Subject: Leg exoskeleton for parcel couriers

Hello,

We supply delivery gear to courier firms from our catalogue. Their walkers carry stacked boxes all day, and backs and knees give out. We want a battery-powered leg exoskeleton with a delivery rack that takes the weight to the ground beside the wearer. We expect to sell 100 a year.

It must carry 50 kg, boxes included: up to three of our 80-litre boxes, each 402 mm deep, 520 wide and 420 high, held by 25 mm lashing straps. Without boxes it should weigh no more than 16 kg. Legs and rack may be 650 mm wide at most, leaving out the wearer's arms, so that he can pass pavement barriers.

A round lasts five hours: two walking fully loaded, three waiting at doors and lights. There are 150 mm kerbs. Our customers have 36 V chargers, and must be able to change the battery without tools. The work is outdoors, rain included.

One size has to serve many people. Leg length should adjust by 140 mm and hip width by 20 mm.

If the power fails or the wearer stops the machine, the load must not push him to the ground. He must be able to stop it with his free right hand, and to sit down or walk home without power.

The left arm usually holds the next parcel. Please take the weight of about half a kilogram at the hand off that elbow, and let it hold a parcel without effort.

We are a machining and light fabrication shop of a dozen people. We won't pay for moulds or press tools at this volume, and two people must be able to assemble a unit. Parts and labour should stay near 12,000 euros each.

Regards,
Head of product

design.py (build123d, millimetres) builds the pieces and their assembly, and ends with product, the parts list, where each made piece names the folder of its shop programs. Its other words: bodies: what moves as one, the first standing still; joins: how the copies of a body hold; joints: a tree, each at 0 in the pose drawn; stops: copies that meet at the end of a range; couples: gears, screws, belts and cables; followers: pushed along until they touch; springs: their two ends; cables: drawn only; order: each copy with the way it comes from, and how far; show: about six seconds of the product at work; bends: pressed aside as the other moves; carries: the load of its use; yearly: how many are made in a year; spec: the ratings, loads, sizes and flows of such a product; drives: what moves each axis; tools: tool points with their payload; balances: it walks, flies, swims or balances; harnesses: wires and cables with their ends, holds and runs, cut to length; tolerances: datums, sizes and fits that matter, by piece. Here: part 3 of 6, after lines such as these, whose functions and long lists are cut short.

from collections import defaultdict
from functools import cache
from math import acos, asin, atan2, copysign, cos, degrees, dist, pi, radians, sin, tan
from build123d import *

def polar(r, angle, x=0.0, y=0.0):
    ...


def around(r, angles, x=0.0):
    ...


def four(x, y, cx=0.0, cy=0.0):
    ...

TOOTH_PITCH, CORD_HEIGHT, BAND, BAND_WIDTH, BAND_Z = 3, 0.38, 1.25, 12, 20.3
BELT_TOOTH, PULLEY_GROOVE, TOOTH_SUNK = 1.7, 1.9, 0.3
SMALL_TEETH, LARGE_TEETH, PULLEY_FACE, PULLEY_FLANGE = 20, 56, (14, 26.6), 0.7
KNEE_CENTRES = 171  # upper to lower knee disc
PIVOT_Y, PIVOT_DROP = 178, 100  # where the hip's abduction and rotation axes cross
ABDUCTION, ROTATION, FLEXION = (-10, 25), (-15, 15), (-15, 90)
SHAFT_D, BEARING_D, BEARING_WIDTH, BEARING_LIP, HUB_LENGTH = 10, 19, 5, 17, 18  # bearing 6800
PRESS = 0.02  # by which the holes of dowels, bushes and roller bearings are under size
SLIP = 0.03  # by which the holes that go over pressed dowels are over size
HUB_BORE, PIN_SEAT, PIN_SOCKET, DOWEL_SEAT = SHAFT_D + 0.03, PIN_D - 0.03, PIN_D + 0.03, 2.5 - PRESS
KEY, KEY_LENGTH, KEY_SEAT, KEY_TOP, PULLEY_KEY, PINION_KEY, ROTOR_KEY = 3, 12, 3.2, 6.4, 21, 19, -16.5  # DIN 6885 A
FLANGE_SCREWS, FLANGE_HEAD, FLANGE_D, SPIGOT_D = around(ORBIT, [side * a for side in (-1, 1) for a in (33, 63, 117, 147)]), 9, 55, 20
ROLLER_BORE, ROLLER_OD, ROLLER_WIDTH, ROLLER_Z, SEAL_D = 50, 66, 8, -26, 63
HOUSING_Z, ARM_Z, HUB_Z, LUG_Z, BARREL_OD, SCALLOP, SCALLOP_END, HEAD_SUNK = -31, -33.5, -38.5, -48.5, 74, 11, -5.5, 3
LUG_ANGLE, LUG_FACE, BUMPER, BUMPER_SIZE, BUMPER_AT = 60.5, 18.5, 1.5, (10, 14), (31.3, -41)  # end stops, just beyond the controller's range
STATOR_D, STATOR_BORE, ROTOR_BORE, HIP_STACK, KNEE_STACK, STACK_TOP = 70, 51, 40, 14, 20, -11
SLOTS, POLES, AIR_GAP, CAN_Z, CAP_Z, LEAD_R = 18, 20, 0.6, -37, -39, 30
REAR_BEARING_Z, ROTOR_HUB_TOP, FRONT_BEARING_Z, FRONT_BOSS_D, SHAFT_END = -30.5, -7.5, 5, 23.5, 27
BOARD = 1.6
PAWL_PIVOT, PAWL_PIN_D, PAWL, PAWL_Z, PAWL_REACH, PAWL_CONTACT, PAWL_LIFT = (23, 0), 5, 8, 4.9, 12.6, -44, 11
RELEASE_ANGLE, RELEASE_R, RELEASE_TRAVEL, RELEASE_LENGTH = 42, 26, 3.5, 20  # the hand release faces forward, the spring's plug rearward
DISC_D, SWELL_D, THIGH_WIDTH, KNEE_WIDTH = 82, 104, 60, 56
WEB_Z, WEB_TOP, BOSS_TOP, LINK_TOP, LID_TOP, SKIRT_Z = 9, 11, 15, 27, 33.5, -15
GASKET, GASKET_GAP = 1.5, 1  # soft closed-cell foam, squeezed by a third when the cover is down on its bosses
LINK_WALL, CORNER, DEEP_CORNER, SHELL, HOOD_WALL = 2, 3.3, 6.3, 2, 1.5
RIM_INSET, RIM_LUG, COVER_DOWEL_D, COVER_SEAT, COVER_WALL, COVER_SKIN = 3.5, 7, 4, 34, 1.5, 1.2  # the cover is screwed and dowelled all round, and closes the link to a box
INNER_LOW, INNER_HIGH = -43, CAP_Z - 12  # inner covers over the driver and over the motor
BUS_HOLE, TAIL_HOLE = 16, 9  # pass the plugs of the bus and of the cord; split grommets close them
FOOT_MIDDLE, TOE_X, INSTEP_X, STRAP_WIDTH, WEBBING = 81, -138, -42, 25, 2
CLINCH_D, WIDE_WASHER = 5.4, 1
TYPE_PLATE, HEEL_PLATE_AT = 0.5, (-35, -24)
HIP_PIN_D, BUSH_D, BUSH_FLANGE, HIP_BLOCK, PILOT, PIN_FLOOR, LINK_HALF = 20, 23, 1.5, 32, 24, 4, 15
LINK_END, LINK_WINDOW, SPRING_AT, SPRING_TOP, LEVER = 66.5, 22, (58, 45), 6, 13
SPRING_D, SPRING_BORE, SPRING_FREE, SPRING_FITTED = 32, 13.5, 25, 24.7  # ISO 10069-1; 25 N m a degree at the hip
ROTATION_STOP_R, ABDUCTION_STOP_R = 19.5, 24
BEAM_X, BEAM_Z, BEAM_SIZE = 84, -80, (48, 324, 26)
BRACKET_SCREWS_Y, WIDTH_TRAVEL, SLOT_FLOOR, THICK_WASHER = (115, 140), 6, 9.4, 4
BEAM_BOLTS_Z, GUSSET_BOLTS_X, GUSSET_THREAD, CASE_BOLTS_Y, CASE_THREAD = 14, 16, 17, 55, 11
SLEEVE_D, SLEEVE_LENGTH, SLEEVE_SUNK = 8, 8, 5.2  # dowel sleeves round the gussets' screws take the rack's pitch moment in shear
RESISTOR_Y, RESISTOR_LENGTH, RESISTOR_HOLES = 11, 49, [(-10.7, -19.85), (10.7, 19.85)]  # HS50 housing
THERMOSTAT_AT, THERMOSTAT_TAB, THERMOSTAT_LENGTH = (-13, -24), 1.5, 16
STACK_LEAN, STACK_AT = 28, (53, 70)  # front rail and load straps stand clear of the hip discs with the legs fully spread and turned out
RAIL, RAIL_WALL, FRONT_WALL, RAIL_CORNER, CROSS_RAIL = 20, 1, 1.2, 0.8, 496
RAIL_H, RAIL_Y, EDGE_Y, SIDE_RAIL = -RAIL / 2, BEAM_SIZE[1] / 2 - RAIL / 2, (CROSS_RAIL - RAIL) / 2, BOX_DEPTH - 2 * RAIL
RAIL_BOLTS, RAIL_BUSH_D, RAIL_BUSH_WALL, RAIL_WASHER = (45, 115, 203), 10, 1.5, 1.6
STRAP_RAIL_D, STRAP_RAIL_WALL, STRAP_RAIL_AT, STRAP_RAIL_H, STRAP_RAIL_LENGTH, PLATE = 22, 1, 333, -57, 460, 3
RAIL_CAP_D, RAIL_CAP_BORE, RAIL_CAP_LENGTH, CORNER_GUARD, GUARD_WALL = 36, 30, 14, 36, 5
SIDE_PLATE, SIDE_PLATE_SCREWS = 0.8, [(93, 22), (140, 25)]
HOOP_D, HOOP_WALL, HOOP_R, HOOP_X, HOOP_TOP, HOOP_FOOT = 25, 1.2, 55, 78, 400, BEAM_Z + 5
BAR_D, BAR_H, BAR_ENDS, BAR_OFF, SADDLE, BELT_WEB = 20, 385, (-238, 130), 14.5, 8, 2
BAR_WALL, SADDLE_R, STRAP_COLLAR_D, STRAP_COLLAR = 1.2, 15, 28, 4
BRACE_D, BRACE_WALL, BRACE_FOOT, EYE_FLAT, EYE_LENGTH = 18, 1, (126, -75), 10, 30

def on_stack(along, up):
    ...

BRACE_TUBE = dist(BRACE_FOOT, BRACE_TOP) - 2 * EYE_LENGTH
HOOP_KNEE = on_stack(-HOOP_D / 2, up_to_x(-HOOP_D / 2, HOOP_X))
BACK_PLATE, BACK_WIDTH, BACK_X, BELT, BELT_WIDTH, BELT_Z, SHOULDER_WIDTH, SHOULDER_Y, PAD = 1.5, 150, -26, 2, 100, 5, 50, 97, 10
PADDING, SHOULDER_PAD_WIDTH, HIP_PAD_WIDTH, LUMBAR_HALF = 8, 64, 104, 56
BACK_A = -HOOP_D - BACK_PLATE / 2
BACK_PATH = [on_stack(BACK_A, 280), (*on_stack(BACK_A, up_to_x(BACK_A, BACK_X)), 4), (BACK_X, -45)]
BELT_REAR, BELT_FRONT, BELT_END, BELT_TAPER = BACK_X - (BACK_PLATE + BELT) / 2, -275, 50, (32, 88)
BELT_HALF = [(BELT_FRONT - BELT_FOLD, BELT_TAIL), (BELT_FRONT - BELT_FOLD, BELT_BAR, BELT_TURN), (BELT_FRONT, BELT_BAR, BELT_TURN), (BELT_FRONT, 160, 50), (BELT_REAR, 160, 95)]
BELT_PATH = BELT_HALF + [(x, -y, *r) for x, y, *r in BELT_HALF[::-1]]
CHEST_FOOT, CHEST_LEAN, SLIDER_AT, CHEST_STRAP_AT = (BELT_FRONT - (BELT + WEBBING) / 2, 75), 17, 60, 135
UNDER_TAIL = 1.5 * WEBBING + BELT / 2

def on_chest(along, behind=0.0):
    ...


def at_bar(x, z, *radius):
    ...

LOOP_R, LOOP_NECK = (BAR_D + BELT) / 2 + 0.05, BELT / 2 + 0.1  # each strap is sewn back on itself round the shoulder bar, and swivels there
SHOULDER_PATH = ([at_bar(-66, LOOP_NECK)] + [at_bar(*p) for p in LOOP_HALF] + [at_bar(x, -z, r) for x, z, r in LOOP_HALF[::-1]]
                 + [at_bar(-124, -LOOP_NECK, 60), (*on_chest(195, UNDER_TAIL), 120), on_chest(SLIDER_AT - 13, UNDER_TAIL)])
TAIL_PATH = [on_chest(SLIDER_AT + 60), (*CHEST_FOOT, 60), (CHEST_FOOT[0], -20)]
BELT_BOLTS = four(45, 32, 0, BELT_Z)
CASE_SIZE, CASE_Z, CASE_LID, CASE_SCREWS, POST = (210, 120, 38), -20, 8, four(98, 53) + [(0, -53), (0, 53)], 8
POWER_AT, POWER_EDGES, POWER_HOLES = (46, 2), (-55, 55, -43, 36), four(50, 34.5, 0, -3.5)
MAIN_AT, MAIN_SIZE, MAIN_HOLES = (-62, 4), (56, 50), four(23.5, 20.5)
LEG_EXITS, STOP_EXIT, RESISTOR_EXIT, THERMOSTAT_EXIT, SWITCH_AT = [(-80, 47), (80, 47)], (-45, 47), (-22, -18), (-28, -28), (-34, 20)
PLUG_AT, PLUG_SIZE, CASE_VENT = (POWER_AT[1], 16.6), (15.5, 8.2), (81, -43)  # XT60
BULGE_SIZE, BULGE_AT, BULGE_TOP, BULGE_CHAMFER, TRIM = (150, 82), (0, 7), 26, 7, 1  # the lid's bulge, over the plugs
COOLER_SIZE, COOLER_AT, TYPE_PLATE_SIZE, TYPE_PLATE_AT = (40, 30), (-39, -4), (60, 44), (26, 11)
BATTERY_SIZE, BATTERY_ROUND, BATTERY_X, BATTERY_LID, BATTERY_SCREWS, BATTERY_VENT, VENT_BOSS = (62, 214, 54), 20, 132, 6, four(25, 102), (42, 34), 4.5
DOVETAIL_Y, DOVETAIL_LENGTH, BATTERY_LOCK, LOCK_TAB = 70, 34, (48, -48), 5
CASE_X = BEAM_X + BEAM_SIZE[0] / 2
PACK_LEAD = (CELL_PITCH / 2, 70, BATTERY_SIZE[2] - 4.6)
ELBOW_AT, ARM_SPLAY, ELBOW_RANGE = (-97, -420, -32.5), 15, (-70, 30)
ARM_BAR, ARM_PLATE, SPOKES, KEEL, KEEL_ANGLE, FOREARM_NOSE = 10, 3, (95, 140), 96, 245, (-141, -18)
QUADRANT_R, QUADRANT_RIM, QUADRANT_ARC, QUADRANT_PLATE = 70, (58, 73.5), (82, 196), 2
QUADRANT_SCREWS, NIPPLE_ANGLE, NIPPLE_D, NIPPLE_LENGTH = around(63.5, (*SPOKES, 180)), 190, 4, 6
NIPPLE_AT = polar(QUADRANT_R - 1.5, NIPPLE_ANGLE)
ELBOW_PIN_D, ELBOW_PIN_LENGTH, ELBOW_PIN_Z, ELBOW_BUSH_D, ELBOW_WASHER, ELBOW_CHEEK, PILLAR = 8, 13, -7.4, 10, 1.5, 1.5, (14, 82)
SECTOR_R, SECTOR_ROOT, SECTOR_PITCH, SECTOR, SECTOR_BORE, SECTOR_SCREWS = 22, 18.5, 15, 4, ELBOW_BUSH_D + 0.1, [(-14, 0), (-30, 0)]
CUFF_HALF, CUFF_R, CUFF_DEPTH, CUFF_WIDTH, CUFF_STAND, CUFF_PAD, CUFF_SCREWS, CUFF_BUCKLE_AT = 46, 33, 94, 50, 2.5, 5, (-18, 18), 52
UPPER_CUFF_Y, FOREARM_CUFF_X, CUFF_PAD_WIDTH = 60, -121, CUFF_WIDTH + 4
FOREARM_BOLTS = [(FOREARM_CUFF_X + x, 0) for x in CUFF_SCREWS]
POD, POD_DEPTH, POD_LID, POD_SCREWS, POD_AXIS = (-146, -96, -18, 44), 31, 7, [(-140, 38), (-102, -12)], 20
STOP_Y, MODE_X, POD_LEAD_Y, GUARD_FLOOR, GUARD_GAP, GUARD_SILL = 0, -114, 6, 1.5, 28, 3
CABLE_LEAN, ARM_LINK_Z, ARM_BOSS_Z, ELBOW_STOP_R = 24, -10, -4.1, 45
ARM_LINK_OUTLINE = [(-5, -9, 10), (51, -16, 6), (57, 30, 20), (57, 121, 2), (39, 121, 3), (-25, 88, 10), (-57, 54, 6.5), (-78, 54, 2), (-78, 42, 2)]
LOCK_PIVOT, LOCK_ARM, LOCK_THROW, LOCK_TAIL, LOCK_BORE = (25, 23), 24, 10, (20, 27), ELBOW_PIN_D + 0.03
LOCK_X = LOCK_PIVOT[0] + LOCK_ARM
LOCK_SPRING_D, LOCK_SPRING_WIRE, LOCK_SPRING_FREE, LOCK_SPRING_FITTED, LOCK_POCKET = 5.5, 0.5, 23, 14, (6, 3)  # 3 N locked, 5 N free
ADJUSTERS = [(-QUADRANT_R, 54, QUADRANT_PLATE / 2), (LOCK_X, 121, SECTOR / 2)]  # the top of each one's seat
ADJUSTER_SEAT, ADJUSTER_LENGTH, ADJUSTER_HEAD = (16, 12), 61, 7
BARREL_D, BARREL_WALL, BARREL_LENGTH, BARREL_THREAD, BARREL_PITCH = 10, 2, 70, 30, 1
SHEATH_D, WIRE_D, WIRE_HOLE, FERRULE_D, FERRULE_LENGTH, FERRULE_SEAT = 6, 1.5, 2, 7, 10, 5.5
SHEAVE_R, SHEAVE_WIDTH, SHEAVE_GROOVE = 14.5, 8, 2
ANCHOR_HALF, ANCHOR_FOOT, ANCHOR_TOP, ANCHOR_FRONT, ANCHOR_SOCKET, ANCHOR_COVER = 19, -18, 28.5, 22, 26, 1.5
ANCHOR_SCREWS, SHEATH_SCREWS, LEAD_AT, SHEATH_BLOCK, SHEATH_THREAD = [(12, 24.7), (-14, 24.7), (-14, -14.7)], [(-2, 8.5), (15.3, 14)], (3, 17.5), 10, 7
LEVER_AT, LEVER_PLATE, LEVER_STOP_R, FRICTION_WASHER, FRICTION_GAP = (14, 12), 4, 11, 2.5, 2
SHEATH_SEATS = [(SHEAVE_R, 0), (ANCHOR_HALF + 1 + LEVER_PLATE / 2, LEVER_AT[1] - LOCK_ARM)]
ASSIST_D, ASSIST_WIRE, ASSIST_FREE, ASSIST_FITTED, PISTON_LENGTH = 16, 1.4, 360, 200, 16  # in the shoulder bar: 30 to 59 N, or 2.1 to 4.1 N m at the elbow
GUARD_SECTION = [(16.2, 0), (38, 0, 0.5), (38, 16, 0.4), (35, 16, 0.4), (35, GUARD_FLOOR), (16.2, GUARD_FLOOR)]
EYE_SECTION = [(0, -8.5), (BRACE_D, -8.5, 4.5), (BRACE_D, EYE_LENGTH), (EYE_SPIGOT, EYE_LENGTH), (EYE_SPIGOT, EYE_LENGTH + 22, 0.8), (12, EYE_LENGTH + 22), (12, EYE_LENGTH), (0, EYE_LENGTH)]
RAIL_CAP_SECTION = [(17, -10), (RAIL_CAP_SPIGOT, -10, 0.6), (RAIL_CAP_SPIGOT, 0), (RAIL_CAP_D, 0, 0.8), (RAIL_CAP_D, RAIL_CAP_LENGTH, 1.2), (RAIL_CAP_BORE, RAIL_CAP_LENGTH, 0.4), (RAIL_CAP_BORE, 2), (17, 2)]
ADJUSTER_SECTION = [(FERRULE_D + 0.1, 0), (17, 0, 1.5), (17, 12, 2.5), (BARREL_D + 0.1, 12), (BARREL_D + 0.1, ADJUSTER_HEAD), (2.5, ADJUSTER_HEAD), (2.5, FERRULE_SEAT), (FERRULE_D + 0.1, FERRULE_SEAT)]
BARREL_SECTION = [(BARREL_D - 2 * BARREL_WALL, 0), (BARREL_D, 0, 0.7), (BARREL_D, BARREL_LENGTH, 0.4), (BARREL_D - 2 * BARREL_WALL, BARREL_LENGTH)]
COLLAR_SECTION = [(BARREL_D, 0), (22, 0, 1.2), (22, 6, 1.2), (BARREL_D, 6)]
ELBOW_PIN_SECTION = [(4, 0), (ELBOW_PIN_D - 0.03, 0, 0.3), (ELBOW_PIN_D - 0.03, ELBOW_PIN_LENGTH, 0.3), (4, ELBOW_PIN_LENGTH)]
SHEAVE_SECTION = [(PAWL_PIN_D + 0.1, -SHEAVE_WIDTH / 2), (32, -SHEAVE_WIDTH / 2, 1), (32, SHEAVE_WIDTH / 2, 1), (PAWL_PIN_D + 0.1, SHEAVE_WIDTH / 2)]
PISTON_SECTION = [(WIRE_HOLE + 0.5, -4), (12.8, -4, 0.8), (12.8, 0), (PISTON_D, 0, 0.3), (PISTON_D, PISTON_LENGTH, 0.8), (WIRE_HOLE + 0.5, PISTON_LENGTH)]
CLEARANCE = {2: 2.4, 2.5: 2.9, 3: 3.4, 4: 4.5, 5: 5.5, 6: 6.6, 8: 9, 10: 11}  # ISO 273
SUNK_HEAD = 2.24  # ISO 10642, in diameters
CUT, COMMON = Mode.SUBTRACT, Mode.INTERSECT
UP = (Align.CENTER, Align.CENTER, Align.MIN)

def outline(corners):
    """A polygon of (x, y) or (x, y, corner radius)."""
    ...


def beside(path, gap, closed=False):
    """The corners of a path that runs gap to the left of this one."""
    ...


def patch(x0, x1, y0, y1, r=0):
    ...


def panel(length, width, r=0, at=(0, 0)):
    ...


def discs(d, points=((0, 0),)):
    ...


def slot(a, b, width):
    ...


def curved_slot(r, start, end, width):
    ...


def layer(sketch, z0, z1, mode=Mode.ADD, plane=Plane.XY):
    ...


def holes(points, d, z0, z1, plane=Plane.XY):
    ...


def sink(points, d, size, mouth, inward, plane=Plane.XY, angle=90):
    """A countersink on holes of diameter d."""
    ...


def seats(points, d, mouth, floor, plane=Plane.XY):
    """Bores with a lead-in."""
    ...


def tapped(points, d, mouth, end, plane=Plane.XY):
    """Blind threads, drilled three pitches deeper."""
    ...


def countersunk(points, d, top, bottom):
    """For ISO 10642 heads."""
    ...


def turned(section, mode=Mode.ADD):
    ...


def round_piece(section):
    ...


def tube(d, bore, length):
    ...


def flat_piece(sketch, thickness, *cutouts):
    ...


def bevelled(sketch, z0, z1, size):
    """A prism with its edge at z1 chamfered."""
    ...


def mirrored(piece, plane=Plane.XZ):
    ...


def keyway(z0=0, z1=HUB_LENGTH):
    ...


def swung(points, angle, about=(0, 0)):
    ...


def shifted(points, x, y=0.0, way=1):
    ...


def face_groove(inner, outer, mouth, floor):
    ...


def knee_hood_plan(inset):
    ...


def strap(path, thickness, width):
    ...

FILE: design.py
@cache
def make_left_hip_bracket():
    """About the abduction axis: x toward the middle, y up, z to the rear."""
    top, r = PIVOT_DROP + BEAM_Z + 2, SPRING_D / 2 + 1
    shape = outline([(0, top, 10), (-16, 10, 14), (-18, -33, 8), (12, -33, 8), (18, SPRING_TOP, 8.5), (72, SPRING_TOP, 2), (72, top)])
    with BuildPart() as bracket:
        layer(shape, 0, HIP_BLOCK)
        layer(patch(-25, 80, -45, -5) - outline([(-18, 0), (-13, -16, 12), (13, -16, 12), (19, 0)]), 10, HIP_BLOCK, CUT)
        holes([(PIVOT_Y - sum(BRACKET_SCREWS_Y) / 2, (top + SPRING_TOP) / 2)], 10, 6, HIP_BLOCK)
        layer(patch(SPRING_AT[1] - r, SPRING_AT[1] + r, SPRING_TOP, SPRING_TOP + 9), SPRING_AT[0] - r - LINK_END - BUSH_FLANGE, 0)  # the spring bears under this shelf
        seats([(0, 0)], BUSH_D - PRESS, 0, HIP_BLOCK)
        sink([(0, 0)], BUSH_D - PRESS, 0.4, HIP_BLOCK, -1)
        layer(curved_slot(ABDUCTION_STOP_R, -90 - ABDUCTION[1], -90 - ABDUCTION[0], 8.2), 0, 7, CUT)
        holes([(PIVOT_Y - y, HIP_BLOCK / 2) for y in BRACKET_SCREWS_Y], 8, -top, 0, Plane.XZ)
    return bracket.part


def make_right_hip_bracket():
    return mirrored(make_left_hip_bracket(), Plane.YZ)


def make_waist_beam():
    depth, length, height = BEAM_SIZE
    with BuildPart() as beam:
        layer(panel(depth, length, 2), 0, height)
        layer(panel(HIP_BLOCK + 0.1, length), 0, 2, CUT)  # the hip brackets slide in this groove
        layer(panel(depth - 7, 78, 7), 0, height - 4, CUT)
        for side in (-1, 1):
            layer(panel(depth - 7, 25, 7, (0, side * 82.5)), 0, height - 3, CUT)
            layer(panel(22, 60, 7, (0, side * 127.5)) + panel(depth - 7, 42, 7, (0, side * 118.5)), SLOT_FLOOR, height, CUT)
            for y in BRACKET_SCREWS_Y:
                layer(slot((0, side * y - WIDTH_TRAVEL), (0, side * y + WIDTH_TRAVEL), 8.5), 0, height, CUT)
            holes([(15, side * HOOP_R + y) for y in (-9.5, 9.5)], 9, 0, height)
            seats([(HOOP_X - BEAM_X, side * HOOP_R)], HOOP_D + 0.4, height, HOOP_FOOT - BEAM_Z)
            tapped([(x, BEAM_BOLTS_Z) for x in (-GUSSET_BOLTS_X, GUSSET_BOLTS_X)], 6, side * length / 2, side * (length / 2 - GUSSET_THREAD), Plane.XZ)
            holes([(x, BEAM_BOLTS_Z) for x in (-GUSSET_BOLTS_X, GUSSET_BOLTS_X)], SLEEVE_D - PRESS, side * length / 2, side * (length / 2 - SLEEVE_SUNK), Plane.XZ)
            tapped([(side * CASE_BOLTS_Y, BEAM_BOLTS_Z)], 5, depth / 2, depth / 2 - CASE_THREAD, Plane.YZ)
        holes(shifted(RESISTOR_HOLES, 0, RESISTOR_Y) + [THERMOSTAT_AT], 3, height - 4, height)
    return beam.part


GUSSET_HOLES = [(BEAM_X + x, BEAM_Z + BEAM_BOLTS_Z) for x in (-GUSSET_BOLTS_X, GUSSET_BOLTS_X)] + [on_stack(a, RAIL_H) for a in RAIL_BOLTS[:2]] + [BRACE_FOOT]


def make_gusset():
    """An open frame from the waist beam up to the shelf."""
    shape = outline([(59, -76, 5), (112, -76, 3), (116, -90, 6), (138, -90, 9), (137, -70, 6), (124, -54, 8), (156, 14, 30), (*on_stack(129, -22), 8), (*on_stack(126, -2), 5),
                     (*on_stack(RAIL + 2, -2), 5), (*on_stack(RAIL + 2, -RAIL - 2), 2), (*on_stack(12, -RAIL - 2), 3)])
    windows = [outline(corners) for corners in ([(82, 30, 3), (148, 34, 5), (*on_stack(110, -25), 5), (*on_stack(26, -30), 5)], [(92, 13, 3), (115, -47, 3), (146, 16, 3)],
                                                [(71, -54, 4), (105, -54, 3), (78, 16, 2)])]
    return flat_piece(shape, PLATE, discs(SLEEVE_D + SLIP, GUSSET_HOLES[:2]), discs(CLEARANCE[6], GUSSET_HOLES[2:]), discs(CLEARANCE[4], SIDE_PLATE_SCREWS), *windows)


def make_side_plate():
    """Closes the gusset's two rear windows from inside, and keeps fingers and straps off the leads."""
    return flat_piece(outline([(76, 29, 4), (87, 14, 10), (113, -52, 2), (119, -52, 2), (152, 16, 20), (*on_stack(116, -RAIL - 3), 3), (*on_stack(17, -RAIL - 3), 3)]), SIDE_PLATE,
                      discs(CLEARANCE[4], SIDE_PLATE_SCREWS))


def make_brace_tube():
    return tube(BRACE_D, BRACE_D - 2 * BRACE_WALL, BRACE_TUBE)


def make_brace_eye():
    with BuildPart() as eye:
        turned(EYE_SECTION)
        for side in (-1, 1):
            layer(patch(-10, 10, -11, EYE_LENGTH - 3), side * EYE_FLAT / 2, side * 10, CUT, Plane.XZ)
        holes([(0, 0)], CLEARANCE[6], -10, 10, Plane.XZ)
    return eye.part


# ================================================================ Rack and back frame, TIG welded as one
def rail(length, wall=RAIL_WALL):
    return flat_piece(panel(RAIL, RAIL, RAIL_CORNER), length, panel(RAIL - 2 * wall, RAIL - 2 * wall))


def make_cross_rail():
    return rail(CROSS_RAIL)


def make_front_rail():
    return rail(CROSS_RAIL, FRONT_WALL)


def make_edge_rail():
    return rail(SIDE_RAIL)


def make_side_rail():
    with BuildPart() as side:
        add(rail(SIDE_RAIL))
        holes([(0, a - RAIL) for a in RAIL_BOLTS], RAIL_BUSH_D + 0.1, -RAIL, RAIL, Plane.XZ)
    return side.part


def make_rail_bush():
    return tube(RAIL_BUSH_D, RAIL_BUSH_D - 2 * RAIL_BUSH_WALL, RAIL)


def make_rail_ear():
    drop = STRAP_RAIL_H - RAIL_H
    return flat_piece(outline([(-35, 8, 2), (-17, drop - 19, 17), (17, drop - 19, 17), (29, 8, 2)]), PLATE, discs(STRAP_RAIL_D + 0.2, [(0, drop)]), slot((-13, -18), (10, -18), 12))


def make_strap_rail():
    return tube(STRAP_RAIL_D, STRAP_RAIL_D - 2 * STRAP_RAIL_WALL, STRAP_RAIL_LENGTH)


def make_rail_cap():
    return round_piece(RAIL_CAP_SECTION)


def make_corner_guard():
    """Under and round a rear corner of the shelf, which lies at its origin."""
    with BuildPart() as guard:
        add(bevelled(outline([(-CORNER_GUARD, -CORNER_GUARD, 14), (GUARD_WALL, -CORNER_GUARD, 3), (GUARD_WALL, GUARD_WALL, 8), (-CORNER_GUARD, GUARD_WALL, 3)]), -0.5, -RAIL - 3, 2.5))
        layer(patch(-CORNER_GUARD, 0, -CORNER_GUARD, 0), -RAIL, 0, CUT)
    return guard.part


def swept(path, d, wall):
    with BuildPart() as bent:
        with BuildSketch(Plane(path @ 0, z_dir=path % 0)):
            Circle(d / 2)
            Circle(d / 2 - wall, mode=CUT)
        sweep(path=path)
    return bent.part


def hoop_path():
    top, crown = on_stack(-HOOP_D / 2, HOOP_TOP), on_stack(-HOOP_D / 2, HOOP_TOP + HOOP_R)
    with BuildLine() as path:
        for y in (-HOOP_R, HOOP_R):
            FilletPolyline((HOOP_X, y, HOOP_FOOT), (HOOP_X, y, HOOP_KNEE[1]), (top[0], y, top[1]), radius=HOOP_R)
        ThreePointArc((top[0], -HOOP_R, top[1]), (crown[0], 0, crown[1]), (top[0], HOOP_R, top[1]))
    return path.wire()


def make_back_hoop():
    return swept(hoop_path(), HOOP_D, HOOP_WALL)


def make_bar_saddle():
    r = SADDLE_R
    with BuildPart() as saddle:
        layer(outline([(BAR_OFF, -48), (BAR_OFF, r), (-r, r, 12), (-r, -9, 14), (BAR_OFF - 4, -48)]) - discs(BAR_D + 0.3), 0, SADDLE)
        holes([(0, SADDLE / 2)], 4, -r, 0, Plane.YZ)
    return saddle.part


def make_shoulder_bar():
    return tube(BAR_D, BAR_D - 2 * BAR_WALL, BAR_ENDS[1] - BAR_ENDS[0])


# In the pieces that are drawn from the side, x is to the rear and y is up.
ON_BACK = Plane((*STACK_AT, 0), x_dir=(0, 0, -1), z_dir=(*polar(1, STACK_LEAN), 0))
ON_WAIST = Plane((0, 0, 0), x_dir=(0, 0, -1), z_dir=(1, 0, 0))
BACK_WINDOW, WAIST_WINDOWS = (-46, 46, 133, 258, 15), [(-57, 57, 60, 149, 15), (-33, 33, -28, 42, 15)]


def make_back_plate():
    with BuildPart() as plate:
        add(strap(BACK_PATH, BACK_PLATE, BACK_WIDTH))
        layer(patch(*BACK_WINDOW), BACK_A - 2, BACK_A + 2, CUT, ON_BACK)
        layer(discs(CLEARANCE[4], BELT_BOLTS) + [patch(*window) for window in WAIST_WINDOWS], BACK_X - 2, BACK_X + 2, CUT, ON_WAIST)
    return plate.part


def make_belt_web():
    """Ties the back plate's lower end to the hoop."""
    face = BACK_X + BACK_PLATE / 2
    return flat_piece(outline([(face, -40), on_stack(-HOOP_D, -60), on_stack(-HOOP_D, -15), (face, 50)]), BELT_WEB, discs(50, [(8, 15)]))


def make_back_pad():
    return flat_piece(patch(2 - BACK_WIDTH / 2, BACK_WIDTH / 2 - 2, 135, 268, 20), PAD)


def make_lumbar_pad():
    return flat_piece(panel(2 * LUMBAR_HALF, 48, 15, (0, BELT_Z)), PAD)


HIP_PAD_PATH = beside([(BELT_FRONT, BELT_TAPER[1] + 4), *BELT_HALF[-2:], (BELT_REAR, LUMBAR_HALF + 1)], -(BELT + PADDING) / 2)
SHOULDER_PAD_PATH = beside([at_bar(-40, -LOOP_NECK), *SHOULDER_PATH[-3:-1], on_chest(CHEST_STRAP_AT + 14, UNDER_TAIL)], (BELT + PADDING) / 2)


def make_hip_pad():
    return strap(HIP_PAD_PATH, PADDING, HIP_PAD_WIDTH)


def make_shoulder_pad():
    return strap(SHOULDER_PAD_PATH, PADDING, SHOULDER_PAD_WIDTH)


def belt_tapers():
    return [outline([(y, z * BELT_END / 2), (y * BELT_TAPER[0], z * BELT_END / 2), (y * BELT_TAPER[1], z * BELT_WIDTH / 2), (y, z * BELT_WIDTH)]) for y, z in four(1, 1)]


def make_waist_belt():
    with BuildPart() as belt:
        add(strap(BELT_PATH, BELT, BELT_WIDTH))
        for taper in belt_tapers():
            layer(taper, BELT_FRONT - 3, BELT_FRONT + 3, CUT, Plane.YZ)
        for side in (-1, 1):
            layer(patch(BELT_FRONT - 20, BELT_FRONT - 3, -200, 200), side * BELT_END / 2, side * BELT_WIDTH, CUT)
        holes(shifted(BELT_BOLTS, 0, -BELT_Z), CLEARANCE[4], BELT_REAR - 3, BELT_REAR + 3, Plane.YZ)
    return belt.part


def make_shoulder_strap_tail():
    return strap(TAIL_PATH, WEBBING, STRAP_WIDTH)


def make_chest_strap():
    return flat_piece(patch(-28, SHOULDER_Y + SHOULDER_WIDTH / 2, -STRAP_WIDTH / 2, STRAP_WIDTH / 2), WEBBING)


def make_shoulder_strap():
    return strap(SHOULDER_PATH, BELT, SHOULDER_WIDTH)


def make_strap_collar():
    return tube(STRAP_COLLAR_D, BAR_D + 0.3, STRAP_COLLAR)


# ================================================================ Control box and battery
def pilot_bosses(points, z0, z1, d=7.5):
    """For 2.9 mm thread-forming screws."""
    layer(discs(d, points), z0, z1)
    holes(points, 2.3, z1, max(z0 - 0.5, z1 - 10))


def dovetails(top, play=0.0):
    """The battery slides on these from the rear, up to their ends."""
    flank = [(5 + play, top), (5 + play, top - 0.8), (7.5 + play, top - 2.8), (7.5 + play, top - 3.3 - play)]
    return [outline([(y - half, z) for half, z in flank] + [(y + half, z) for half, z in flank[::-1]]) for y in (-DOVETAIL_Y, DOVETAIL_Y)]


def make_control_case():
    """z runs rearward from the waist beam, y up."""
    width, height, depth = CASE_SIZE
    bolts = [(side * CASE_BOLTS_Y, BEAM_Z + BEAM_BOLTS_Z - CASE_Z) for side in (-1, 1)]
    with BuildPart() as case:
        layer(panel(width, height, 9), 0, depth)
        for rib in dovetails(-height / 2):
            layer(rib, 0, DOVETAIL_LENGTH)
        layer(panel(width - 2 * SHELL, height - 2 * SHELL, 7), SHELL, depth, CUT)
        layer(discs(20, bolts), SHELL, 5)
        holes(bolts, CLEARANCE[5], 0, 5)
        pilot_bosses(CASE_SCREWS, depth - 13, depth, 12)
        pilot_bosses(shifted(POWER_HOLES, *POWER_AT) + shifted(MAIN_HOLES, *MAIN_AT), SHELL, SHELL + POST)
        holes(LEG_EXITS, BUS_HOLE, 0, SHELL)
        holes([STOP_EXIT, RESISTOR_EXIT, THERMOSTAT_EXIT], 6, 0, SHELL)
        holes([SWITCH_AT], 16.2, -width / 2, 3 - width / 2, Plane.YZ)
        layer(panel(20, 12, 2, PLUG_AT), width / 2 - 3, width / 2, CUT, Plane.YZ)
    return case.part


def lid(plan, inner, height, screws, gap=0):
    """gap: room for a gasket under the rim."""
    add(bevelled(plan, gap, height, 5))
    add(bevelled(inner, 0, height - SHELL, 3.8), mode=CUT)
    layer(discs(11, screws), gap, height - 4)
    layer(discs(8, screws), 0, height - SHELL - 0.1)
    holes(screws, 3.2, 0, height)
    holes(screws, 6.2, 2, height)


def case_rim():
    width, height, _ = CASE_SIZE
    return panel(width, height, 9), panel(width - 2 * SHELL, height - 2 * SHELL, 7)


def bulge(inset, r):
    return panel(BULGE_SIZE[0] - 2 * inset, BULGE_SIZE[1] - 2 * inset, r, BULGE_AT)


def make_control_lid():
    with BuildPart() as cover:
        lid(*case_rim(), CASE_LID, CASE_SCREWS, GASKET_GAP)
        add(bevelled(bulge(0, 10), CASE_LID, BULGE_TOP, BULGE_CHAMFER))
        add(bevelled(bulge(SHELL, 8), 0, BULGE_TOP - SHELL, BULGE_CHAMFER - 1.2), mode=CUT)
        for x in (-88, 88):  # ribs
            for y in (-18, 0, 18, 36):
                add(bevelled(slot((x - 7, y), (x + 7, y), 5), CASE_LID, CASE_LID + 2, 1.5))
        layer(panel(COOLER_SIZE[0] - 6, COOLER_SIZE[1] - 6, 2, COOLER_AT), CASE_LID, BULGE_TOP, CUT)
        layer(discs(12, [BATTERY_LOCK]), -2, CASE_LID - 1)
        holes([BATTERY_LOCK], 6, -0.5, CASE_LID)
        layer(discs(18, [CASE_VENT]), CASE_LID - SHELL - VENT_BOSS, CASE_LID - 1)
        holes([CASE_VENT], 12, 0, CASE_LID)
    return cover.part


def make_lid_bezel():
    return flat_piece(bulge(BULGE_CHAMFER, 3), TRIM, bulge(BULGE_CHAMFER + 4, 2))


def make_switch_plate():
    return flat_piece(patch(-15, 50, -11, 11, 5), TRIM, discs(16.2))


def make_control_lid_gasket():
    outer, inner = case_rim()
    return flat_piece(outer, GASKET, inner)


def make_plug_gasket():
    """Closes the window round the battery's plug."""
    return flat_piece(panel(28, 20, 3), 3, panel(*PLUG_SIZE))


def make_type_plate():
    return flat_piece(panel(*TYPE_PLATE_SIZE, 3), TYPE_PLATE)


def make_power_board():
    return flat_piece(patch(*POWER_EDGES, 3), BOARD, discs(3.2, POWER_HOLES))


def make_main_board():
    return flat_piece(panel(*MAIN_SIZE, 3), BOARD, discs(3.2, MAIN_HOLES))


def trough(inset):
    """The battery's section."""
    half, r = BATTERY_SIZE[0] / 2 - inset, BATTERY_ROUND - inset
    return outline([(-half, BATTERY_SIZE[2]), (-half, inset, r), (half, inset, r), (half, BATTERY_SIZE[2])])


def battery_hull(inset):
    half = BATTERY_SIZE[1] / 2 - inset
    with BuildPart() as hull:
        layer(trough(inset), -half, half, plane=Plane.XZ)
        fillet([e for e in hull.edges().filter_by(Plane.XZ) if e.center().Z < BATTERY_SIZE[2] - 1], 6 - inset)
    return hull.part


def make_battery_case():
    depth, width, height = BATTERY_SIZE
    x, _, z = PACK_LEAD
    with BuildPart() as case:
        add(battery_hull(0))
        for y in (-72, 0, 72):  # grip bands
            layer(trough(-0.8), y - 7, y + 7, plane=Plane.XZ)
        add(battery_hull(SHELL), mode=CUT)
        layer(patch(-58, -14, BATTERY_ROUND + 3, height - 7, 4), depth / 2 - 0.5, depth / 2, CUT, Plane.YZ)  # sunk panel
        pilot_bosses(BATTERY_SCREWS, height - 13, height, 8.6)
        layer(discs(22, [BATTERY_VENT]), depth / 2, depth / 2 + VENT_BOSS, plane=Plane.YZ)
        holes([BATTERY_VENT], 12, depth / 2 - 3, depth, Plane.YZ)
        layer(slot((x, z), (x, height + 5), 10), -width / 2, 3 - width / 2, CUT, Plane.XZ)
    return case.part


def make_battery_lid():
    """Bedded in sealant. Its tab is screwed to the control box's lid."""
    depth, width, _ = BATTERY_SIZE
    (y, z), tab = (BATTERY_LOCK[0], BATTERY_LID + CASE_SIZE[1] / 2 + BATTERY_LOCK[1]), CASE_X + CASE_SIZE[2] + CASE_LID - BATTERY_X
    with BuildPart() as cover:
        add(bevelled(panel(depth, width, 6), 0, BATTERY_LID, 2))
        layer(panel(depth - 8, 116, 4) + [panel(depth - 26, 17, 3, (0, side * 90)) for side in (-1, 1)], 0, BATTERY_LID - SHELL, CUT)
        for groove in dovetails(BATTERY_LID, 0.4):
            layer(groove, -depth, CASE_X + DOVETAIL_LENGTH + 0.5 - BATTERY_X, CUT, Plane.YZ)
        layer(outline([(y - 12, BATTERY_LID), (y + 12, BATTERY_LID), (y + 8, z + 8, 7), (y - 8, z + 8, 7)]), tab, tab + LOCK_TAB, plane=Plane.YZ)
        holes([(y, z)], CLEARANCE[5], tab, tab + LOCK_TAB, Plane.YZ)
        holes(BATTERY_SCREWS, 3.2, 0, BATTERY_LID)
        holes(BATTERY_SCREWS, 6.2, 2, BATTERY_LID)
    return cover.part

# ================================================================ Elbow unit
STOP_ASIDE = degrees(asin((ARM_BAR + COVER_DOWEL_D) / 2 / ELBOW_STOP_R))
ELBOW_STOPS = around(ELBOW_STOP_R, (CABLE_LEAN + KEEL_ANGLE - ELBOW_RANGE[0] + STOP_ASIDE, CABLE_LEAN + SPOKES[0] - ELBOW_RANGE[1] - STOP_ASIDE))
ELBOW_PINS, UPPER_CUFF_SCREWS = [(0, 0), LOCK_PIVOT, *swung([PILLAR], CABLE_LEAN)], swung([(0, UPPER_CUFF_Y + y) for y in CUFF_SCREWS], CABLE_LEAN)
LOCK_SEAT = LOCK_TAIL[1] + LOCK_SPRING_FITTED


def bay(*nodes):
    """A truss's window between the bars that join these nodes."""
    return outline(beside([(*node, ARM_BAR / 2 + CORNER) for node in nodes], ARM_BAR / 2, True))


def make_upper_arm_link():
    """An open truss with the seats of both adjusters."""
    (hub, pawl, pillar), (straight, bent), cuff, (width, height) = ELBOW_PINS, ELBOW_STOPS, UPPER_CUFF_SCREWS[1], ADJUSTER_SEAT
    with BuildPart() as link:
        layer(outline(ARM_LINK_OUTLINE) - [bay(pawl, (52, 45), (52, 119), pillar, bent), bay(hub, cuff, (-63, 40)), bay(hub, bent, cuff), bay(hub, straight, pawl)], ARM_LINK_Z, ARM_LINK_Z + ARM_PLATE)
        layer(discs(12, ELBOW_PINS) + discs(9, ELBOW_STOPS + UPPER_CUFF_SCREWS[:1]) + slot(cuff, pillar, 12), ARM_LINK_Z, ARM_BOSS_Z)
        layer(discs(12, [pawl]), ARM_BOSS_Z, -0.1)
        for x, y, z in ADJUSTERS:
            layer(patch(x - width / 2, x + width / 2, y - height, y, 2), ARM_LINK_Z, -ARM_LINK_Z)
            holes([(x, z)], BARREL_D, -y, height - y, Plane.XZ)  # tapped M10 x 1
        layer(panel(8, 2 * LOCK_POCKET[1], 1, (LOCK_X, LOCK_SEAT)), ARM_LINK_Z, SECTOR + 2)
        holes([(LOCK_X, SECTOR / 2)], LOCK_POCKET[0], LOCK_POCKET[1] - LOCK_SEAT, -LOCK_SEAT, Plane.XZ)
        holes([(LOCK_X, SECTOR / 2)], WIRE_HOLE, -LOCK_SEAT, -LOCK_SEAT - LOCK_POCKET[1], Plane.XZ)
        sink([(LOCK_X, SECTOR / 2)], WIRE_HOLE, (LOCK_POCKET[0] - WIRE_HOLE) / 2, -LOCK_SEAT, -1, Plane.XZ, 118)  # the pocket ends in the drill's point
        seats([hub, pillar], ELBOW_PIN_D, ARM_BOSS_Z, ELBOW_PIN_Z)
        seats([pawl], ELBOW_PIN_D, -0.1, ELBOW_PIN_Z)
        for points, d in ((ELBOW_PINS, CLEARANCE[4]), (ELBOW_STOPS, COVER_DOWEL_D - PRESS), (UPPER_CUFF_SCREWS, 4)):
            holes(points, d, ARM_LINK_Z, ARM_BOSS_Z)
    return link.part


def quadrant(rim):
    start, end = QUADRANT_ARC
    return (discs(2 * rim) - discs(2 * QUADRANT_RIM[0])) & outline([(0, 0), *around(2 * rim, (start, (start + end) / 2, end))])


def make_forearm_frame():
    """An open truss; its spoked rim is the quadrant's inner flange."""
    hub, wrist, keel = (0, 0), (FOREARM_NOSE[0], 0), polar(KEEL, KEEL_ANGLE)
    middle, lower = QUADRANT_SCREWS[-1], tuple((Vector(keel) + Vector(FOREARM_NOSE)) / 2)[:2]
    with BuildSketch() as plan:
        add(outline(beside([(*node, 0.5) for node in (hub, wrist, FOREARM_NOSE, keel)], -ARM_BAR / 2, True)))
        for nodes in ((hub, middle, keel), (middle, lower, keel), (middle, wrist, FOREARM_NOSE, lower)):
            add(bay(*nodes), mode=CUT)
        for angle in SPOKES:
            add(slot(hub, polar(QUADRANT_RIM[0] + 1, angle), ARM_BAR))
        add([quadrant(QUADRANT_RIM[1]), discs(28)])
    return flat_piece(plan.sketch, ARM_PLATE, discs(ELBOW_BUSH_D - PRESS), discs(3, QUADRANT_SCREWS), discs(CLEARANCE[4], SECTOR_SCREWS + FOREARM_BOLTS), discs(NIPPLE_D + 0.1, [NIPPLE_AT]))


def make_quadrant_core():
    """The cable lies on its rim."""
    return flat_piece(quadrant(QUADRANT_R - WIRE_D / 2), QUADRANT_PLATE, discs(CLEARANCE[3], QUADRANT_SCREWS), discs(NIPPLE_D + 0.3, [NIPPLE_AT]))


def quadrant_flange_blank():
    return flat_piece(quadrant(QUADRANT_RIM[1]), QUADRANT_PLATE, discs(NIPPLE_D + 0.3, [NIPPLE_AT]))


def make_quadrant_flange():
    with BuildPart() as flange:
        add(quadrant_flange_blank())
        countersunk(QUADRANT_SCREWS, 3, QUADRANT_PLATE, 0)
    return flange.part


def make_elbow_sector():
    """A load on the forearm turns the teeth's radial faces against the pawl."""
    faces = [k * SECTOR_PITCH - CABLE_LEAN - 1 for k in range(ELBOW_RANGE[0] // SECTOR_PITCH, ELBOW_RANGE[1] // SECTOR_PITCH + 1)]
    teeth = [(*polar(r, face + on), *root) for face in faces for r, on, *root in ((SECTOR_R, -2), (SECTOR_R, 0), (SECTOR_ROOT - 0.4, 0, 0.5))]
    tail = SECTOR_SCREWS[1][0] - 5
    return flat_piece(outline([*teeth, (2, 10, 8), (-12, 4.5, 6), (tail, 4.5, 4), (tail, -4.5, 4), (-10, -4.5, 4)]), SECTOR, discs(SECTOR_BORE), discs(4, SECTOR_SCREWS))


def make_elbow_pawl():
    (x, y), (low, high) = LOCK_PIVOT, LOCK_TAIL
    nose = swung([(SECTOR_R + 0.8, 6.5), (SECTOR_ROOT + 0.7, 0), (x, 0)], LOCK_THROW, LOCK_PIVOT)
    with BuildPart() as pawl:
        layer(outline([*nose, (x + 8, low, 3), (LOCK_X + 4, low, 1), (LOCK_X + 4, high, 1), (x + 13, high, 6), (x + 3, y + 7.5, 6), (x - 7.5, y + 7.5, 7), (x - 7.5, y - 3, 7)]), 0, SECTOR)
        holes([LOCK_PIVOT], LOCK_BORE, 0, SECTOR)
        holes([(LOCK_X, SECTOR / 2)], WIRE_HOLE, -low, -high, Plane.XZ)
    return pawl.part


def make_lock_spring():
    return tube(LOCK_SPRING_D, LOCK_SPRING_D - 2 * LOCK_SPRING_WIRE, LOCK_SPRING_FITTED)


def make_elbow_pin():
    return round_piece(ELBOW_PIN_SECTION)


def make_elbow_cheek():
    """Holds the pins' outer ends, and covers the ratchet."""
    louvres = [slot((-7, y), (x, y), 5) for x, y in ((26, 31), (23, 41))]
    return flat_piece(outline([(-16, -20, 14), (45, -6, 14), (21, 90, 7), (4, 90, 8), (-16, 62, 14)]), ELBOW_CHEEK, discs(CLEARANCE[4], swung(ELBOW_PINS, -CABLE_LEAN)), *louvres)


def make_cheek_plate():
    return flat_piece(outline([(2, 50, 1), (28, 50, 1), (21, 64, 2), (6, 64, 2)]), TYPE_PLATE)


def make_forearm_skid():
    """Sits on the frame's lower bar, x from its nose."""
    length = dist(FOREARM_NOSE, polar(KEEL, KEEL_ANGLE))
    with BuildPart() as skid:
        add(bevelled(outline([(2, -2), (8, -24, 8), (length - 4, -24, 8), (length + 4, -2)]), -ARM_PLATE - SHELL, SHELL + 1, 1))
        layer(patch(0, length + 9, -ARM_BAR / 2, 0), -ARM_PLATE - 0.1, 0.1, CUT)
        for k in range(3):
            layer(panel(32, 13, 3, (length / 2 + 2 + 36 * (k - 1), -14.5)), -ARM_PLATE - SHELL, 1, CUT)
    return skid.part


CUFF_FLOOR = CUFF_STAND + SHELL / 2
CUFF_PATH = [(-CUFF_HALF, CUFF_FLOOR + CUFF_R + 1), (-CUFF_HALF, CUFF_FLOOR, CUFF_R), (CUFF_HALF, CUFF_FLOOR, CUFF_R), (CUFF_HALF, CUFF_FLOOR + CUFF_R + 1)]
CUFF_PAD_PATH, CUFF_STRAP_X = beside(CUFF_PATH, (SHELL + CUFF_PAD) / 2), CUFF_HALF + (SHELL + WEBBING) / 2
CUFF_TAIL_X = -CUFF_STRAP_X - BELT - WEBBING
CUFF_STRAP_PATH = [(-CUFF_STRAP_X, CUFF_BUCKLE_AT + 14), *beside(CUFF_PATH, CUFF_HALF - CUFF_STRAP_X)[1:3], (CUFF_STRAP_X, CUFF_DEPTH, 44), (CUFF_TAIL_X, CUFF_DEPTH, 28), (CUFF_TAIL_X, CUFF_BUCKLE_AT - 28)]


def make_cuff_shell():
    """The strap passes between its two feet."""
    screws = [(0, z) for z in CUFF_SCREWS]
    with BuildPart() as shell:
        add(strap(CUFF_PATH, SHELL, CUFF_WIDTH))
        for at in screws:
            layer(panel(18, 10, 2, at), 0, -CUFF_FLOOR, plane=Plane.XZ)
        holes(screws, CLEARANCE[4], 0, -CUFF_STAND - SHELL, Plane.XZ)
    return shell.part


def cuff_pad_holes():
    return Plane.XZ.offset(-CUFF_PAD_PATH[1][1]) * discs(9, [(0, z) for z in CUFF_SCREWS])


def make_cuff_pad():
    with BuildPart() as pad:
        add(strap(CUFF_PAD_PATH, CUFF_PAD, CUFF_PAD_WIDTH))
        extrude(cuff_pad_holes(), amount=CUFF_PAD, both=True, mode=CUT)
    return pad.part


def make_cuff_strap():
    return strap(CUFF_STRAP_PATH, WEBBING, STRAP_WIDTH)


POD_NOSE = Plane((POD[0], STOP_Y, POD_AXIS), x_dir=(0, 0, 1), z_dir=(-1, 0, 0))
POD_TOP = Plane((MODE_X, POD[3], POD_AXIS), x_dir=(0, 0, 1), z_dir=(0, 1, 0))
POD_REAR = Plane((POD[1], POD_LEAD_Y, POD_AXIS), x_dir=(0, 0, 1), z_dir=(1, 0, 0))


def pod_rim():
    x0, x1, y0, y1 = POD
    return [patch(x0 + inset, x1 - inset, y0 + inset, y1 - inset, 7 - inset) for inset in (0, SHELL)]


def make_button_case():
    outer, inner = pod_rim()
    with BuildPart() as case:
        layer(outer, 0, POD_DEPTH)
        layer(inner, SHELL, POD_DEPTH, CUT)
        pilot_bosses(POD_SCREWS, SHELL, POD_DEPTH, 11)
        layer(discs(12, FOREARM_BOLTS) - [Pos(at) * hexagon(7.3) for at in FOREARM_BOLTS], SHELL, SHELL + 3)  # these hold the nuts
        holes(FOREARM_BOLTS, CLEARANCE[4], 0, SHELL)
        for wall, d in ((POD_NOSE, 16.2), (POD_TOP, 16.2), (POD_REAR, 6)):
            holes([(0, 0)], d, 0, -SHELL, wall)
    return case.part


def make_button_lid():
    with BuildPart() as cover:
        lid(*pod_rim(), POD_LID, POD_SCREWS)
    return cover.part


def make_stop_guard():
    """Two horns keep knocks off the button; between them finger and thumb reach its head, latched or not."""
    with BuildPart() as guard:
        turned(GUARD_SECTION)
        layer(panel(GUARD_GAP, 50), GUARD_SILL, 20, CUT)
    return guard.part


def make_adjuster_barrel():
    return round_piece(BARREL_SECTION)  # threaded M10 x 1 at its foot


def make_adjuster_cap():
    return round_piece(ADJUSTER_SECTION)


def make_adjuster_collar():
    return round_piece(COLLAR_SECTION)  # the lock nut, tapped M10 x 1


# ================================================================ Shoulder anchor
LEVER_PLANE = Plane((ANCHOR_HALF, *LEVER_AT), x_dir=(0, 0, -1), z_dir=(1, 0, 0))
ANCHOR_ROOM, ANCHOR_SET_SCREW = 11.5, -ANCHOR_HALF - ANCHOR_SOCKET / 2


def anchor_head():
    return outline([(-ANCHOR_HALF, ANCHOR_FOOT, 2), (ANCHOR_HALF, ANCHOR_FOOT, 2), (ANCHOR_HALF, ANCHOR_TOP, 6), (-ANCHOR_HALF, ANCHOR_TOP, 2)])


def make_anchor_body():
    """A socket for the shoulder bar, whose floor seats the spring; the sheave runs behind its head, and the buttons' lead through it."""
    half, end, back, room = ANCHOR_SOCKET / 2, -ANCHOR_HALF - ANCHOR_SOCKET, SHEAVE_WIDTH / 2 + 0.1, ANCHOR_ROOM
    under = SHEAVE_R - half
    with BuildPart() as body:
        add(bevelled(patch(end, 2 - ANCHOR_HALF, under, ANCHOR_TOP, 2.5), half, -half, 2))
        layer(anchor_head(), back, ANCHOR_FRONT)
        layer(outline([(end + 9, under), (-ANCHOR_HALF, under, DEEP_CORNER), (-ANCHOR_HALF, -room), (0, -room), (0, ANCHOR_TOP), (end + 9, ANCHOR_TOP)]), back, half)
        layer(patch(end, room, -room, 21, CORNER) + panel(8.5, 20, at=(LEAD_AT[0], ANCHOR_FOOT)), half, ANCHOR_FRONT, CUT)
        layer(outline([(x, y, CORNER) for x, y in ((-15, -room), (-5, -room), (-5, 5), (4.5, 5), (4.5, -3), (room, -3), (room, 21), (-15, 21))]), back + SHELL, half, CUT)
        seats([(SHEAVE_R, 0)], BAR_D + 0.1, end, -ANCHOR_HALF, Plane.YZ)
        holes([(SHEAVE_R, 0)], 3, end, 2 - ANCHOR_HALF, Plane.YZ)
        holes([(ANCHOR_SET_SCREW, 0)], 4, -SHEAVE_R, -ANCHOR_TOP, Plane.XZ)
        holes([(0, 0)], 4, back, half)
        holes([(0, 0)], 4, 0, room - ANCHOR_HALF - 1, LEVER_PLANE)
        holes([(0, -LEVER_STOP_R)], COVER_DOWEL_D - PRESS, 0, room - ANCHOR_HALF - 1, LEVER_PLANE)
        tapped(ANCHOR_SCREWS, 3, ANCHOR_FRONT, ANCHOR_FRONT - 6)
        tapped(SHEATH_SCREWS, 3, -ANCHOR_FOOT, -ANCHOR_FOOT - SHEATH_THREAD, Plane.XZ)
    return body.part


def make_anchor_cover():
    return flat_piece(anchor_head(), ANCHOR_COVER, discs(CLEARANCE[3], ANCHOR_SCREWS))


def make_sheath_block():
    """Under the anchor; z runs down."""
    with BuildPart() as block:
        layer(outline([(-12, 4, 2), (16, -18, 4), (28, -18, 4), (28, 23.5, 1.5), (-12, 23.5, 2)]), 0, SHELL)
        layer(outline([(9, 6, 3), (9, -10, 4), (17, -18, 4), (28, -18, 4), (28, 23.5, 1.5), (24.5, 23.5, 1.5), (24.5, 6, 5.5)]), SHELL, SHEATH_BLOCK)
        holes(SHEATH_SEATS, WIRE_HOLE, 0, SHEATH_BLOCK)
        seats(SHEATH_SEATS, FERRULE_D + 0.1, SHEATH_BLOCK, SHEATH_BLOCK - FERRULE_SEAT)
        holes(SHEATH_SCREWS, CLEARANCE[3], 0, SHELL)
        holes([LEAD_AT], 6, 0, SHELL)
    return block.part


def make_sheave():
    with BuildPart() as sheave:
        turned(SHEAVE_SECTION)
        face_groove(2 * SHEAVE_R - WIRE_D, 3 * SHEAVE_R, -SHEAVE_GROOVE / 2, SHEAVE_GROOVE / 2)
    return sheave.part


LEVER_TAIL = (-17, -7)


def make_lock_lever():
    """Its paddle down frees the elbow, and up lets the pawl drop."""
    (low, high), end = LEVER_TAIL, LOCK_ARM + 4
    with BuildPart() as lever:
        layer(outline([(end, low, 2), (end, high, 1), (9, high, 3), (7, 7, 6), (-7, 7, 6), (-9, high, 3), (-30, high, 12), (-57, -20, 8), (-51, -38, 8), (-34, -34, 8), (-24, low, 6)]), 0, LEVER_PLATE)
        layer(discs(PAWL_PIN_D + 0.1) + discs(11, [(-43, -25)]) + curved_slot(LEVER_STOP_R, -90, LOCK_THROW - 90, COVER_DOWEL_D + 0.2), 0, LEVER_PLATE, CUT)
        holes([(LOCK_ARM, LEVER_PLATE / 2)], WIRE_HOLE, -low, -high, Plane.XZ)
    return lever.part


def make_assist_spring():
    return tube(ASSIST_D, ASSIST_D - 2 * ASSIST_WIRE, ASSIST_FITTED)


def make_spring_piston():
    return round_piece(PISTON_SECTION)


# ================================================================ Bought parts
CAP_HEADS = {2: (3.8, 1.5), 2.5: (4.5, 2), 3: (5.5, 2.5), 4: (7, 3), 5: (8.5, 4), 6: (10, 5), 8: (13, 6)}  # head, key
BUTTON_HEADS = {3: (5.7, 2), 4: (7.6, 2.5), 6: (10.5, 4), 8: (14, 5), 10: (17.5, 6)}


def hexagon(across):
    with BuildSketch() as sketch:
        RegularPolygon(across / 2, 6, major_radius=False)
    return sketch.sketch


def socket_screw(section, key, top, depth):
    with BuildPart() as screw:
        turned(section)
        layer(hexagon(key), top - depth, top, CUT)
    return screw.part


def make_cap_screw(d, length):
    head, key = CAP_HEADS[d]
    return socket_screw([(0, -length), (d, -length, 0.12 * d), (d, 0), (head, 0), (head, d, 0.1 * d), (0, d)], key, d, 0.55 * d)


def make_button_screw(d, length):
    head, key = BUTTON_HEADS[d]
    return socket_screw([(0, -length), (d, -length, 0.12 * d), (d, 0), (head, 0), (head, 0.1 * d), (0.8 * head, 0.36 * d), (0.48 * head, 0.55 * d), (0, 0.55 * d)], key, 0.55 * d, 0.35 * d)


def make_sunk_screw(d, length):
    return socket_screw([(0, -length), (d, -length, 0.1 * d), (d, -0.62 * d), (SUNK_HEAD * d, 0), (0, 0)], BUTTON_HEADS[d][1], 0, 0.4 * d)


def make_shoulder_screw(d, length, thread, reach, head, height, neck):
    core = 0.75 * thread
    return socket_screw([(0, -reach), (thread, -reach, 0.13 * thread), (thread, -neck), (core, -neck), (core, 0), (d - 0.03, 0, 0.04 * d), (d - 0.03, length), (head, length), (head, length + height, 0.7), (0, length + height)],
                        d / 2, length + height, 0.7 * height)


def make_guide_screw():
    return socket_screw([(0, -8), (2.5, -8), (2.5, -6), (4, -6, 0.4), (4, 0, 0.4), (0, 0)], 2, 0, 2.5)


def make_set_screw(d, length):
    return socket_screw([(0, -length), (d, -length, 0.12 * d), (d, 0), (0, 0)], d / 2, 0, d / 2)


def make_release_screw():
    return round_piece([(0, -RELEASE_LENGTH), (4, -RELEASE_LENGTH, 0.6), (4, 0), (16, 0, 0.4), (16, 3.5, 0.4), (0, 3.5)])


def make_elbow_bush():
    return round_piece([(ELBOW_PIN_D + 0.02, -1), (15, -1), (15, 0), (ELBOW_BUSH_D, 0), (ELBOW_BUSH_D, 6.5, 0.3), (ELBOW_PIN_D + 0.02, 6.5)])


def make_sheath_ferrule():
    return round_piece([(WIRE_HOLE, 0), (FERRULE_D, 0, 0.4), (FERRULE_D, FERRULE_LENGTH), (SHEATH_D + 0.1, FERRULE_LENGTH), (SHEATH_D + 0.1, 1), (WIRE_HOLE, 1)])


def make_tapping_screw():
    with BuildPart() as screw:
        turned([(0, -9.5), (0.6, -9.5), (2.9, -7.2), (2.9, 0), (5.5, 0), (5.5, 2.4, 1), (0, 2.4)])
        layer(panel(3, 0.7) + panel(0.7, 3), 1.1, 2.4, CUT)
    return screw.part


def make_thumb_screw():
    return round_piece([(0, -12), (5, -12, 0.5), (5, 0), (10, 0), (10, 7.5), (18, 7.5, 0.5), (18, 11.5, 0.5), (0, 11.5)])


def make_nut(d, across, height):
    return flat_piece(hexagon(across), height, discs(d))


def make_pin(d, length):
    return round_piece([(0, 0), (d, 0, 0.08 * d), (d, length, 0.08 * d), (0, length)])


def make_sleeve(d, bore, length):
    return tube(d, bore, length)


def make_dowel_sleeve():
    return round_piece([(6.3, 0), (SLEEVE_D, 0, 0.3), (SLEEVE_D, SLEEVE_LENGTH, 0.3), (6.3, SLEEVE_LENGTH)])


def make_clinch_nut():
    return round_piece([(4, -0.9), (CLINCH_D, -0.9), (CLINCH_D, 0), (7.9, 0), (7.9, 2), (4, 2)])


def make_knee_hood_seal():
    """Follows the hood's rim over the housing, up the motor can and round its cap."""
    motor = [(KNEE_CENTRES, 0)]
    with BuildPart() as seal:
        layer(patch(0, KNEE_CENTRES, -DISC_D, DISC_D), -GASKET, 0)
        add(bevelled(discs(BARREL_OD + 2 * GASKET, motor), 0, CAP_Z - GASKET, 0.9))
        layer(knee_hood_plan(0) - knee_hood_plan(SHELL), INNER_HIGH, 0, COMMON)
        holes(motor, BARREL_OD, CAP_Z, 0)
    return seal.part


def make_stop_pad():
    return flat_piece(panel(*BUMPER_SIZE, 1), BUMPER)


def make_insert():
    return round_piece([(5, -8), (6, -8), (6, 0), (5, 0)])


def make_outer_ring(d, seal_d, seal_bore, width=BEARING_WIDTH):
    return round_piece([(seal_bore, 0.3), (seal_d, 0.3), (seal_d, 0), (d, 0), (d, width), (seal_d, width), (seal_d, width - 0.3), (seal_bore, width - 0.3)])


def make_output_seal():
    return round_piece([(FLANGE_D, 0.5), (58, 0), (SEAL_D, 0), (SEAL_D, 5), (61, 5), (61, 1.5), (57.5, 1.5), (FLANGE_D + 1, 3.5), (FLANGE_D, 3)])


def make_hip_bush():
    return round_piece([(HIP_PIN_D + 0.03, -10), (BUSH_D, -10, 0.3), (BUSH_D, 0), (30, 0), (30, BUSH_FLANGE), (HIP_PIN_D + 0.03, BUSH_FLANGE)])


def make_hip_spring():
    return tube(SPRING_D, SPRING_BORE, SPRING_FREE)


def make_key():
    with BuildPart() as key:
        layer(slot(((KEY - KEY_LENGTH) / 2, 0), ((KEY_LENGTH - KEY) / 2, 0), KEY), 0, KEY)
        chamfer(key.edges().filter_by(Plane.XY), 0.2)
    return key.part


def make_stator(stack):
    with BuildPart() as stator:
        add(tube(STATOR_D, STATOR_BORE, stack))
        with PolarLocations(STATOR_BORE / 2, SLOTS, 180 / SLOTS):
            Box(2.4, 1.2, stack, align=UP, mode=CUT)  # slot mouths
    return stator.part


def make_end_winding():
    with BuildPart() as winding:
        turned([(53.6, 0), (66, 0), (66, 5, 1.5), (53.6, 5, 1.5)])
        with Locations((0, 0, 5)):
            with PolarLocations(LEAD_R, SLOTS, 180 / SLOTS):
                Box(9, 1, 7.5, mode=CUT)  # between the coils
    return winding.part


def make_rotor(stack):
    with BuildPart() as rotor:
        add(tube(STATOR_BORE - 2 * AIR_GAP, ROTOR_BORE, stack + 4))
        with PolarLocations(STATOR_BORE / 2 - AIR_GAP, POLES):
            Box(5.4, 0.5, stack + 4, align=UP, mode=CUT)  # between the magnets
    return rotor.part


def pitch_radius(teeth):
    return teeth * TOOTH_PITCH / 2 / pi


def pulley_rim(teeth):
    tip = pitch_radius(teeth) - CORD_HEIGHT
    layer(discs(2 * tip) - discs(PULLEY_GROOVE, around(tip - TOOTH_SUNK, [360 * k / teeth for k in range(teeth)])), *PULLEY_FACE)


def make_large_pulley():
    with BuildPart() as pulley:
        pulley_rim(LARGE_TEETH)
        for side, z in zip((-1, 1), PULLEY_FACE):
            holes([(0, 0)], 47, z, BAND_Z + side * 1.5)
        turned([(0, BOSS_TOP), (18, BOSS_TOP, 1.7), (18, LINK_TOP, 1.7), (0, LINK_TOP)])
        seats([(0, 0)], HUB_BORE, BOSS_TOP, LINK_TOP)
        keyway(BOSS_TOP, LINK_TOP)
    return pulley.part


def make_small_pulley():
    foot, (low, high) = FRONT_BEARING_Z + BEARING_WIDTH, PULLEY_FACE
    with BuildPart() as pulley:
        pulley_rim(SMALL_TEETH)
        layer(discs(14.5), foot, low)
        for z in (low - PULLEY_FLANGE, high):
            layer(discs(22), z, z + PULLEY_FLANGE)
        seats([(0, 0)], HUB_BORE, foot, high + PULLEY_FLANGE)
        keyway(foot, high + PULLEY_FLANGE)
    return pulley.part
